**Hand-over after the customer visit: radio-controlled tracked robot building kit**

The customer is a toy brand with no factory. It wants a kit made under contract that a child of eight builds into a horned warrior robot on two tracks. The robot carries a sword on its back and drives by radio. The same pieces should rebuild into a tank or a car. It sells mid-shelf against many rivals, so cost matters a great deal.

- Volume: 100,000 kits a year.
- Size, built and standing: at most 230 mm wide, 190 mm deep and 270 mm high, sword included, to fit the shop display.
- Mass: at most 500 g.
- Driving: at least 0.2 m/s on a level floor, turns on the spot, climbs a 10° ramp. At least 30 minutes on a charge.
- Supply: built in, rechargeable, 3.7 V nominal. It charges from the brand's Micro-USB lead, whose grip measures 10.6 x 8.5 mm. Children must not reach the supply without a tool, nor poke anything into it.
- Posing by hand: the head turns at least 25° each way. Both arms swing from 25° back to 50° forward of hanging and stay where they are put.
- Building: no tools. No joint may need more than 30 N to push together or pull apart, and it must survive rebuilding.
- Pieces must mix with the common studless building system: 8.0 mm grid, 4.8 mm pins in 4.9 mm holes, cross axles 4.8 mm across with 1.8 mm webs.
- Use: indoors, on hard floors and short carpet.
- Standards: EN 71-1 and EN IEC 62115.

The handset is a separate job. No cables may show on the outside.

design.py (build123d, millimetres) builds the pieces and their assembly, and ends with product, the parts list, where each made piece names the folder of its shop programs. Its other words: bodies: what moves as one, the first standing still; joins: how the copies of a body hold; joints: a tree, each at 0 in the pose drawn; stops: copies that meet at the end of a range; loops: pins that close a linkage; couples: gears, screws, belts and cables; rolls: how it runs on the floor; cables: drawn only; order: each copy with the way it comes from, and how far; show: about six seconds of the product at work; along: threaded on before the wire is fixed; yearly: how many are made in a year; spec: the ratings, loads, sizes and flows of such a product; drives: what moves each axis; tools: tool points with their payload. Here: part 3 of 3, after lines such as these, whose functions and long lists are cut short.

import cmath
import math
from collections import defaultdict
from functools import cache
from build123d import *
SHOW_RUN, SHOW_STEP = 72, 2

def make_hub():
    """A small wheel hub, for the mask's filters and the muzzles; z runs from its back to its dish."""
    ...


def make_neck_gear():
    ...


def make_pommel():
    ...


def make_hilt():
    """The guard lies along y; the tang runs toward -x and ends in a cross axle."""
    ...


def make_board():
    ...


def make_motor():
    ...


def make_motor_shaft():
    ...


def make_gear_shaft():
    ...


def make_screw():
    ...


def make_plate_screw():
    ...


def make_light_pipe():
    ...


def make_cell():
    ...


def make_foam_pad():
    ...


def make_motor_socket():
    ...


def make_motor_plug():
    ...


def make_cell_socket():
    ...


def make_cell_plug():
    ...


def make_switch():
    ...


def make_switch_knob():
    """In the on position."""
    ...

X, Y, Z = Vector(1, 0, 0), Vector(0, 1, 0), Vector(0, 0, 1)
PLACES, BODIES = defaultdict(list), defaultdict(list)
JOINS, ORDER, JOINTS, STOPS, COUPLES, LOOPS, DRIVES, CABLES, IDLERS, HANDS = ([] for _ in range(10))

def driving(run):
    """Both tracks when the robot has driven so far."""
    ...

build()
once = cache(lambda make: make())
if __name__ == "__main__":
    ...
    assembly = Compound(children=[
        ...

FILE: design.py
        *[place * once(make_hub) for place in PLACES["Muzzle hub"]],  # Muzzle hub
        *[place * once(make_neck_gear) for place in PLACES["Neck gear"]],  # Neck gear
        *[place * once(make_pommel) for place in PLACES["Pommel"]],  # Pommel
        *[place * once(make_hilt) for place in PLACES["Hilt"]],  # Hilt
        *[place * once(make_board) for place in PLACES["Board"]],  # Board
        *[place * once(make_motor) for place in PLACES["Motor"]],  # Motor
        *[place * once(make_motor_shaft) for place in PLACES["Motor shaft"]],  # Motor shaft
        *[place * once(make_gear_shaft) for place in PLACES["Gear shaft"]],  # Gear shaft
        *[place * once(make_screw) for place in PLACES["Screw"]],  # Screw
        *[place * once(make_plate_screw) for place in PLACES["Plate screw"]],  # Plate screw
        *[place * once(make_light_pipe) for place in PLACES["Light pipe"]],  # Light pipe
        *[place * once(make_cell) for place in PLACES["Cell"]],  # Cell
        *[place * once(make_foam_pad) for place in PLACES["Foam pad"]],  # Foam pad
        *[place * once(make_motor_socket) for place in PLACES["Motor socket"]],  # Motor socket
        *[place * once(make_motor_plug) for place in PLACES["Motor plug"]],  # Motor plug
        *[place * once(make_cell_socket) for place in PLACES["Cell socket"]],  # Cell socket
        *[place * once(make_cell_plug) for place in PLACES["Cell plug"]],  # Cell plug
        *[place * once(make_switch) for place in PLACES["Switch"]],  # Switch
        *[place * once(make_switch_knob) for place in PLACES["Switch knob"]],  # Switch knob
    ])

ABS, POM, NYLON, PC, FR4 = "ABS", "acetal (POM)", "PA6", "PC", "FR4"
BLACK, DARK, SILVER, LIGHT, WHITE = "#202022 plastic", "#55575b plastic", "#aeb0b4 plastic", "#cfd0d2 plastic", "#eeeae0 plastic"
RED, BLUE, ORANGE, RUBY, GREEN = "#dc241c plastic", "#1f5fb4 plastic", "#e8781c plastic", "#b80c08 plastic", "#1c6b34 plastic"  # the eyes' red is clear
MOTOR = "small brushed DC motor 130 with knurled shaft, 3.7 V, 13000 rpm"
SWITCH = "slide switch C&K OS102011MA1Q, 0.1 A"


def made(folder, material, finish):
    return {"folder": folder, "material": material, "finish": finish}


product = {
    "name": "Tracked ninja robot, radio-controlled building kit",
    "yearly": 100000,
    "pieces": {
        "Left shell": made("left_shell", ABS, BLACK),
        "Right shell": made("right_shell", ABS, BLACK),
        "Left gear plate": made("left_gear_plate", ABS, WHITE),
        "Right gear plate": made("right_gear_plate", ABS, WHITE),
        "Motor pinion": made("motor_pinion", NYLON, WHITE),
        "First gear": made("first_gear", POM, WHITE),
        "Second gear": made("second_gear", NYLON, WHITE),
        "Output gear": made("output_gear", POM, ORANGE),
        "Track link": made("track_link", POM, DARK),
        "Drive sprocket": made("sprocket", ABS, BLACK),
        "Idler sprocket": made("sprocket", ABS, RED),
        "Beam 3": made("beam_3", ABS, BLACK),
        "Red beam 3": made("beam_3", ABS, RED),
        "Beam 5": made("beam_5", ABS, BLACK),
        "Red beam 5": made("beam_5", ABS, RED),
        "Beam 7": made("beam_7", ABS, BLACK),
        "Red beam 7": made("beam_7", ABS, RED),
        "Red beam 9": made("beam_9", ABS, RED),
        "Beam 15": made("beam_15", ABS, BLACK),
        "Red beam 15": made("beam_15", ABS, RED),
        "Toe beam": made("toe_beam", ABS, BLACK),
        "T beam": made("t_beam", ABS, BLACK),
        "L beam": made("l_beam", ABS, BLACK),
        "Finger": made("finger", ABS, LIGHT),
        "Thin link": made("thin_link", ABS, BLACK),
        "Thin corner": made("thin_corner", ABS, BLACK),
        "Cross block 2": made("cross_block_2", ABS, BLACK),
        "Red cross block 2": made("cross_block_2", ABS, RED),
        "Nose": made("cross_block_2", ABS, RED),
        "Cross block 3": made("cross_block_3", ABS, BLACK),
        "Red cross block 3": made("cross_block_3", ABS, RED),
        "Cross block 4": made("cross_block_4", ABS, BLACK),
        "Cross block 5": made("cross_block_5", ABS, BLACK),
        "Wrist block": made("wrist_block", ABS, BLACK),
        "Red cross block 5": made("cross_block_5", ABS, RED),
        "Neck block": made("neck_block", ABS, BLACK),
        "End connector": made("end_connector", ABS, BLACK),
        "Hem connector": made("hem_connector", ABS, LIGHT),
        "Brow connector": made("brow_connector", ABS, BLACK),
        "Mask connector": made("mask_connector", ABS, BLACK),
        "Axle star": made("axle_star", POM, DARK),
        "Pin": made("pin_2", POM, BLACK),
        "Long pin": made("pin_3", POM, BLUE),
        "Black long pin": made("pin_3", POM, BLACK),
        "Pivot pin": made("pivot_pin", POM, BLACK),
        "Axle pin": made("axle_pin_2", POM, BLUE),
        "Grey axle pin": made("axle_pin_2", POM, LIGHT),
        "Red axle pin": made("axle_pin_2", POM, RED),
        "Long axle pin": made("axle_pin_3", POM, BLACK),
        "Red long axle pin": made("axle_pin_3", POM, RED),
        "Red axle 2": made("axle_2", POM, RED),
        "Grey axle 2": made("axle_2", POM, LIGHT),
        "Axle 3": made("axle_3", POM, BLACK),
        "Axle 4": made("axle_4", POM, BLACK),
        "Grey axle 4": made("axle_4", POM, LIGHT),
        "Axle 6": made("axle_6", POM, BLACK),
        "Stop axle": made("stop_axle", POM, DARK),
        "Bush": made("bush", ABS, BLACK),
        "Half bush": made("half_bush", ABS, BLACK),
        "Sleeve": made("sleeve", ABS, BLACK),
        "Short panel A": made("short_panel_a", ABS, BLACK),
        "Short panel B": made("short_panel_b", ABS, BLACK),
        "Long panel A": made("long_panel_a", ABS, BLACK),
        "Long panel B": made("long_panel_b", ABS, BLACK),
        "Chest panel": made("chest_panel", ABS, RED),
        "Rack": made("rack", ABS, BLACK),
        "Cheek A": made("cheek_a", ABS, BLACK),
        "Cheek B": made("cheek_b", ABS, BLACK),
        "Crown": made("crown", ABS, BLACK),
        "Neck guard A": made("neck_guard_a", ABS, DARK),
        "Neck guard B": made("neck_guard_b", ABS, DARK),
        "Eye rim": made("eye_rim", ABS, SILVER),
        "Eye": made("eye", PC, RUBY),
        "Horn": made("horn", ABS, RED),
        "Mask hub": made("hub", ABS, BLACK),
        "Muzzle hub": made("hub", ABS, DARK),
        "Neck gear": made("neck_gear", POM, BLACK),
        "Pommel": made("pommel", ABS, BLACK),
        "Hilt": made("hilt", POM, BLACK),
        "Board": made("board", FR4, GREEN),
        "Motor": {"bought": MOTOR, "material": "steel", "finish": "zinc steel", "grams": 16.6},
        "Motor shaft": {"bought": MOTOR, "material": "steel", "finish": "steel", "grams": 0.27},
        "Gear shaft": {"bought": "needle roller DIN 5402 2 x 11.8", "material": "bearing steel 100Cr6", "finish": "steel", "grams": 0.29},
        "Screw": {"bought": "TAPPING 2.2x9.5"},
        "Plate screw": {"bought": "TAPPING 2.2x6.5"},
        "Light pipe": {"bought": "panel light pipe with crush ribs for a 2.8 hole, 1.8 long", "material": "PC", "finish": "clear", "grams": 0.02},
        "Cell": {"bought": "lithium polymer cell 603040, 3.7 V 600 mAh, with its own protection circuit and thermistor cut-off", "material": "aluminium foil pouch", "finish": "aluminium", "grams": 14},
        "Foam pad": {"bought": "self-adhesive EVA foam pad 39.5 x 26 x 1.5", "material": "foam", "finish": "black rubber", "grams": 0.1},
        "Motor socket": {"bought": "JST B2B-PH-K socket, 2 ways, 2 A", "material": "PA6", "finish": WHITE, "grams": 0.15},
        "Motor plug": {"bought": "JST PHR-2 plug, 2 ways, 2 A", "material": "PA6", "finish": WHITE, "grams": 0.1},
        "Cell socket": {"bought": "JST B2B-XH-A socket, 2 ways, 3 A", "material": "PA6", "finish": WHITE, "grams": 0.25},
        "Cell plug": {"bought": "JST XHP-2 plug, 2 ways, 3 A", "material": "PA6", "finish": WHITE, "grams": 0.15},
        "Switch": {"bought": SWITCH, "material": "steel", "finish": "zinc steel", "grams": 0.5},
        "Switch knob": {"bought": SWITCH, "material": "PA6", "finish": BLACK, "grams": 0.03},
    },
    "bodies": dict(BODIES),
    # Between the kit's pieces, press is a push fit made and undone by hand, on an axle's tips or a pin's ribs
    "joins": JOINS,
    "joints": JOINTS,
    "stops": STOPS,
    "loops": LOOPS,
    "couples": COUPLES,
    "drives": DRIVES,
    "tools": HANDS,
    # The robot rolls on its links, not on the idlers, and each top sprocket drives its own track
    "rolls": {"along": list(-Y), "wheels": IDLERS, "driven_by": "idler 1"},
    # Supply: the cell gives 3.7 V through a 3 A plug, a resettable fuse (holds 1.1 A) and a transistor that the slide switch turns on.
    # That rail feeds a DRV8833 (two interlocked bridges of 1.5 A, with thermal cut-out) and, through a Schottky diode, the radio controller (20 mA) and its lamp.
    # Each bridge reaches its motor by a keyed 2 A plug and a red and a black wire, and chops its current at 0.8 A: in a start, a reversal or a stall.
    # Driving takes 0.9 A and the most is 1.6 A, at which the rail keeps 2.9 V and the controller 2.6. A held motor gets 1.5 W; the controller reads both shunts and turns it off after 2 s, and a watchdog resets a controller that hangs.
    # 5 V from the Micro-USB socket charges the cell at 0.2 A, holds the rail off, and feeds the controller, whose lamp blinks until the cell is full.
    # There is no brake, encoder, other sensor or stop button; the switch cuts the drives.
    "cables": CABLES,
    "order": ORDER,
    "show": [
        *({"move": driving(run), "seconds": 0.08, "steady": True} for run in range(SHOW_STEP, SHOW_RUN + 1, SHOW_STEP)),
        {"move": {"neck": 25, "right shoulder": 25, "left shoulder": 10}, "seconds": 1},
        {"move": {"neck": -25, "right shoulder": -25, "left shoulder": 60}, "seconds": 1.2},
        {"move": {"neck": 0, "right shoulder": 0, "left shoulder": 0}, "seconds": 1},
    ],
    "spec": {"grams": 450, "size": [190, 170, 240], "volts": 3.7},
}
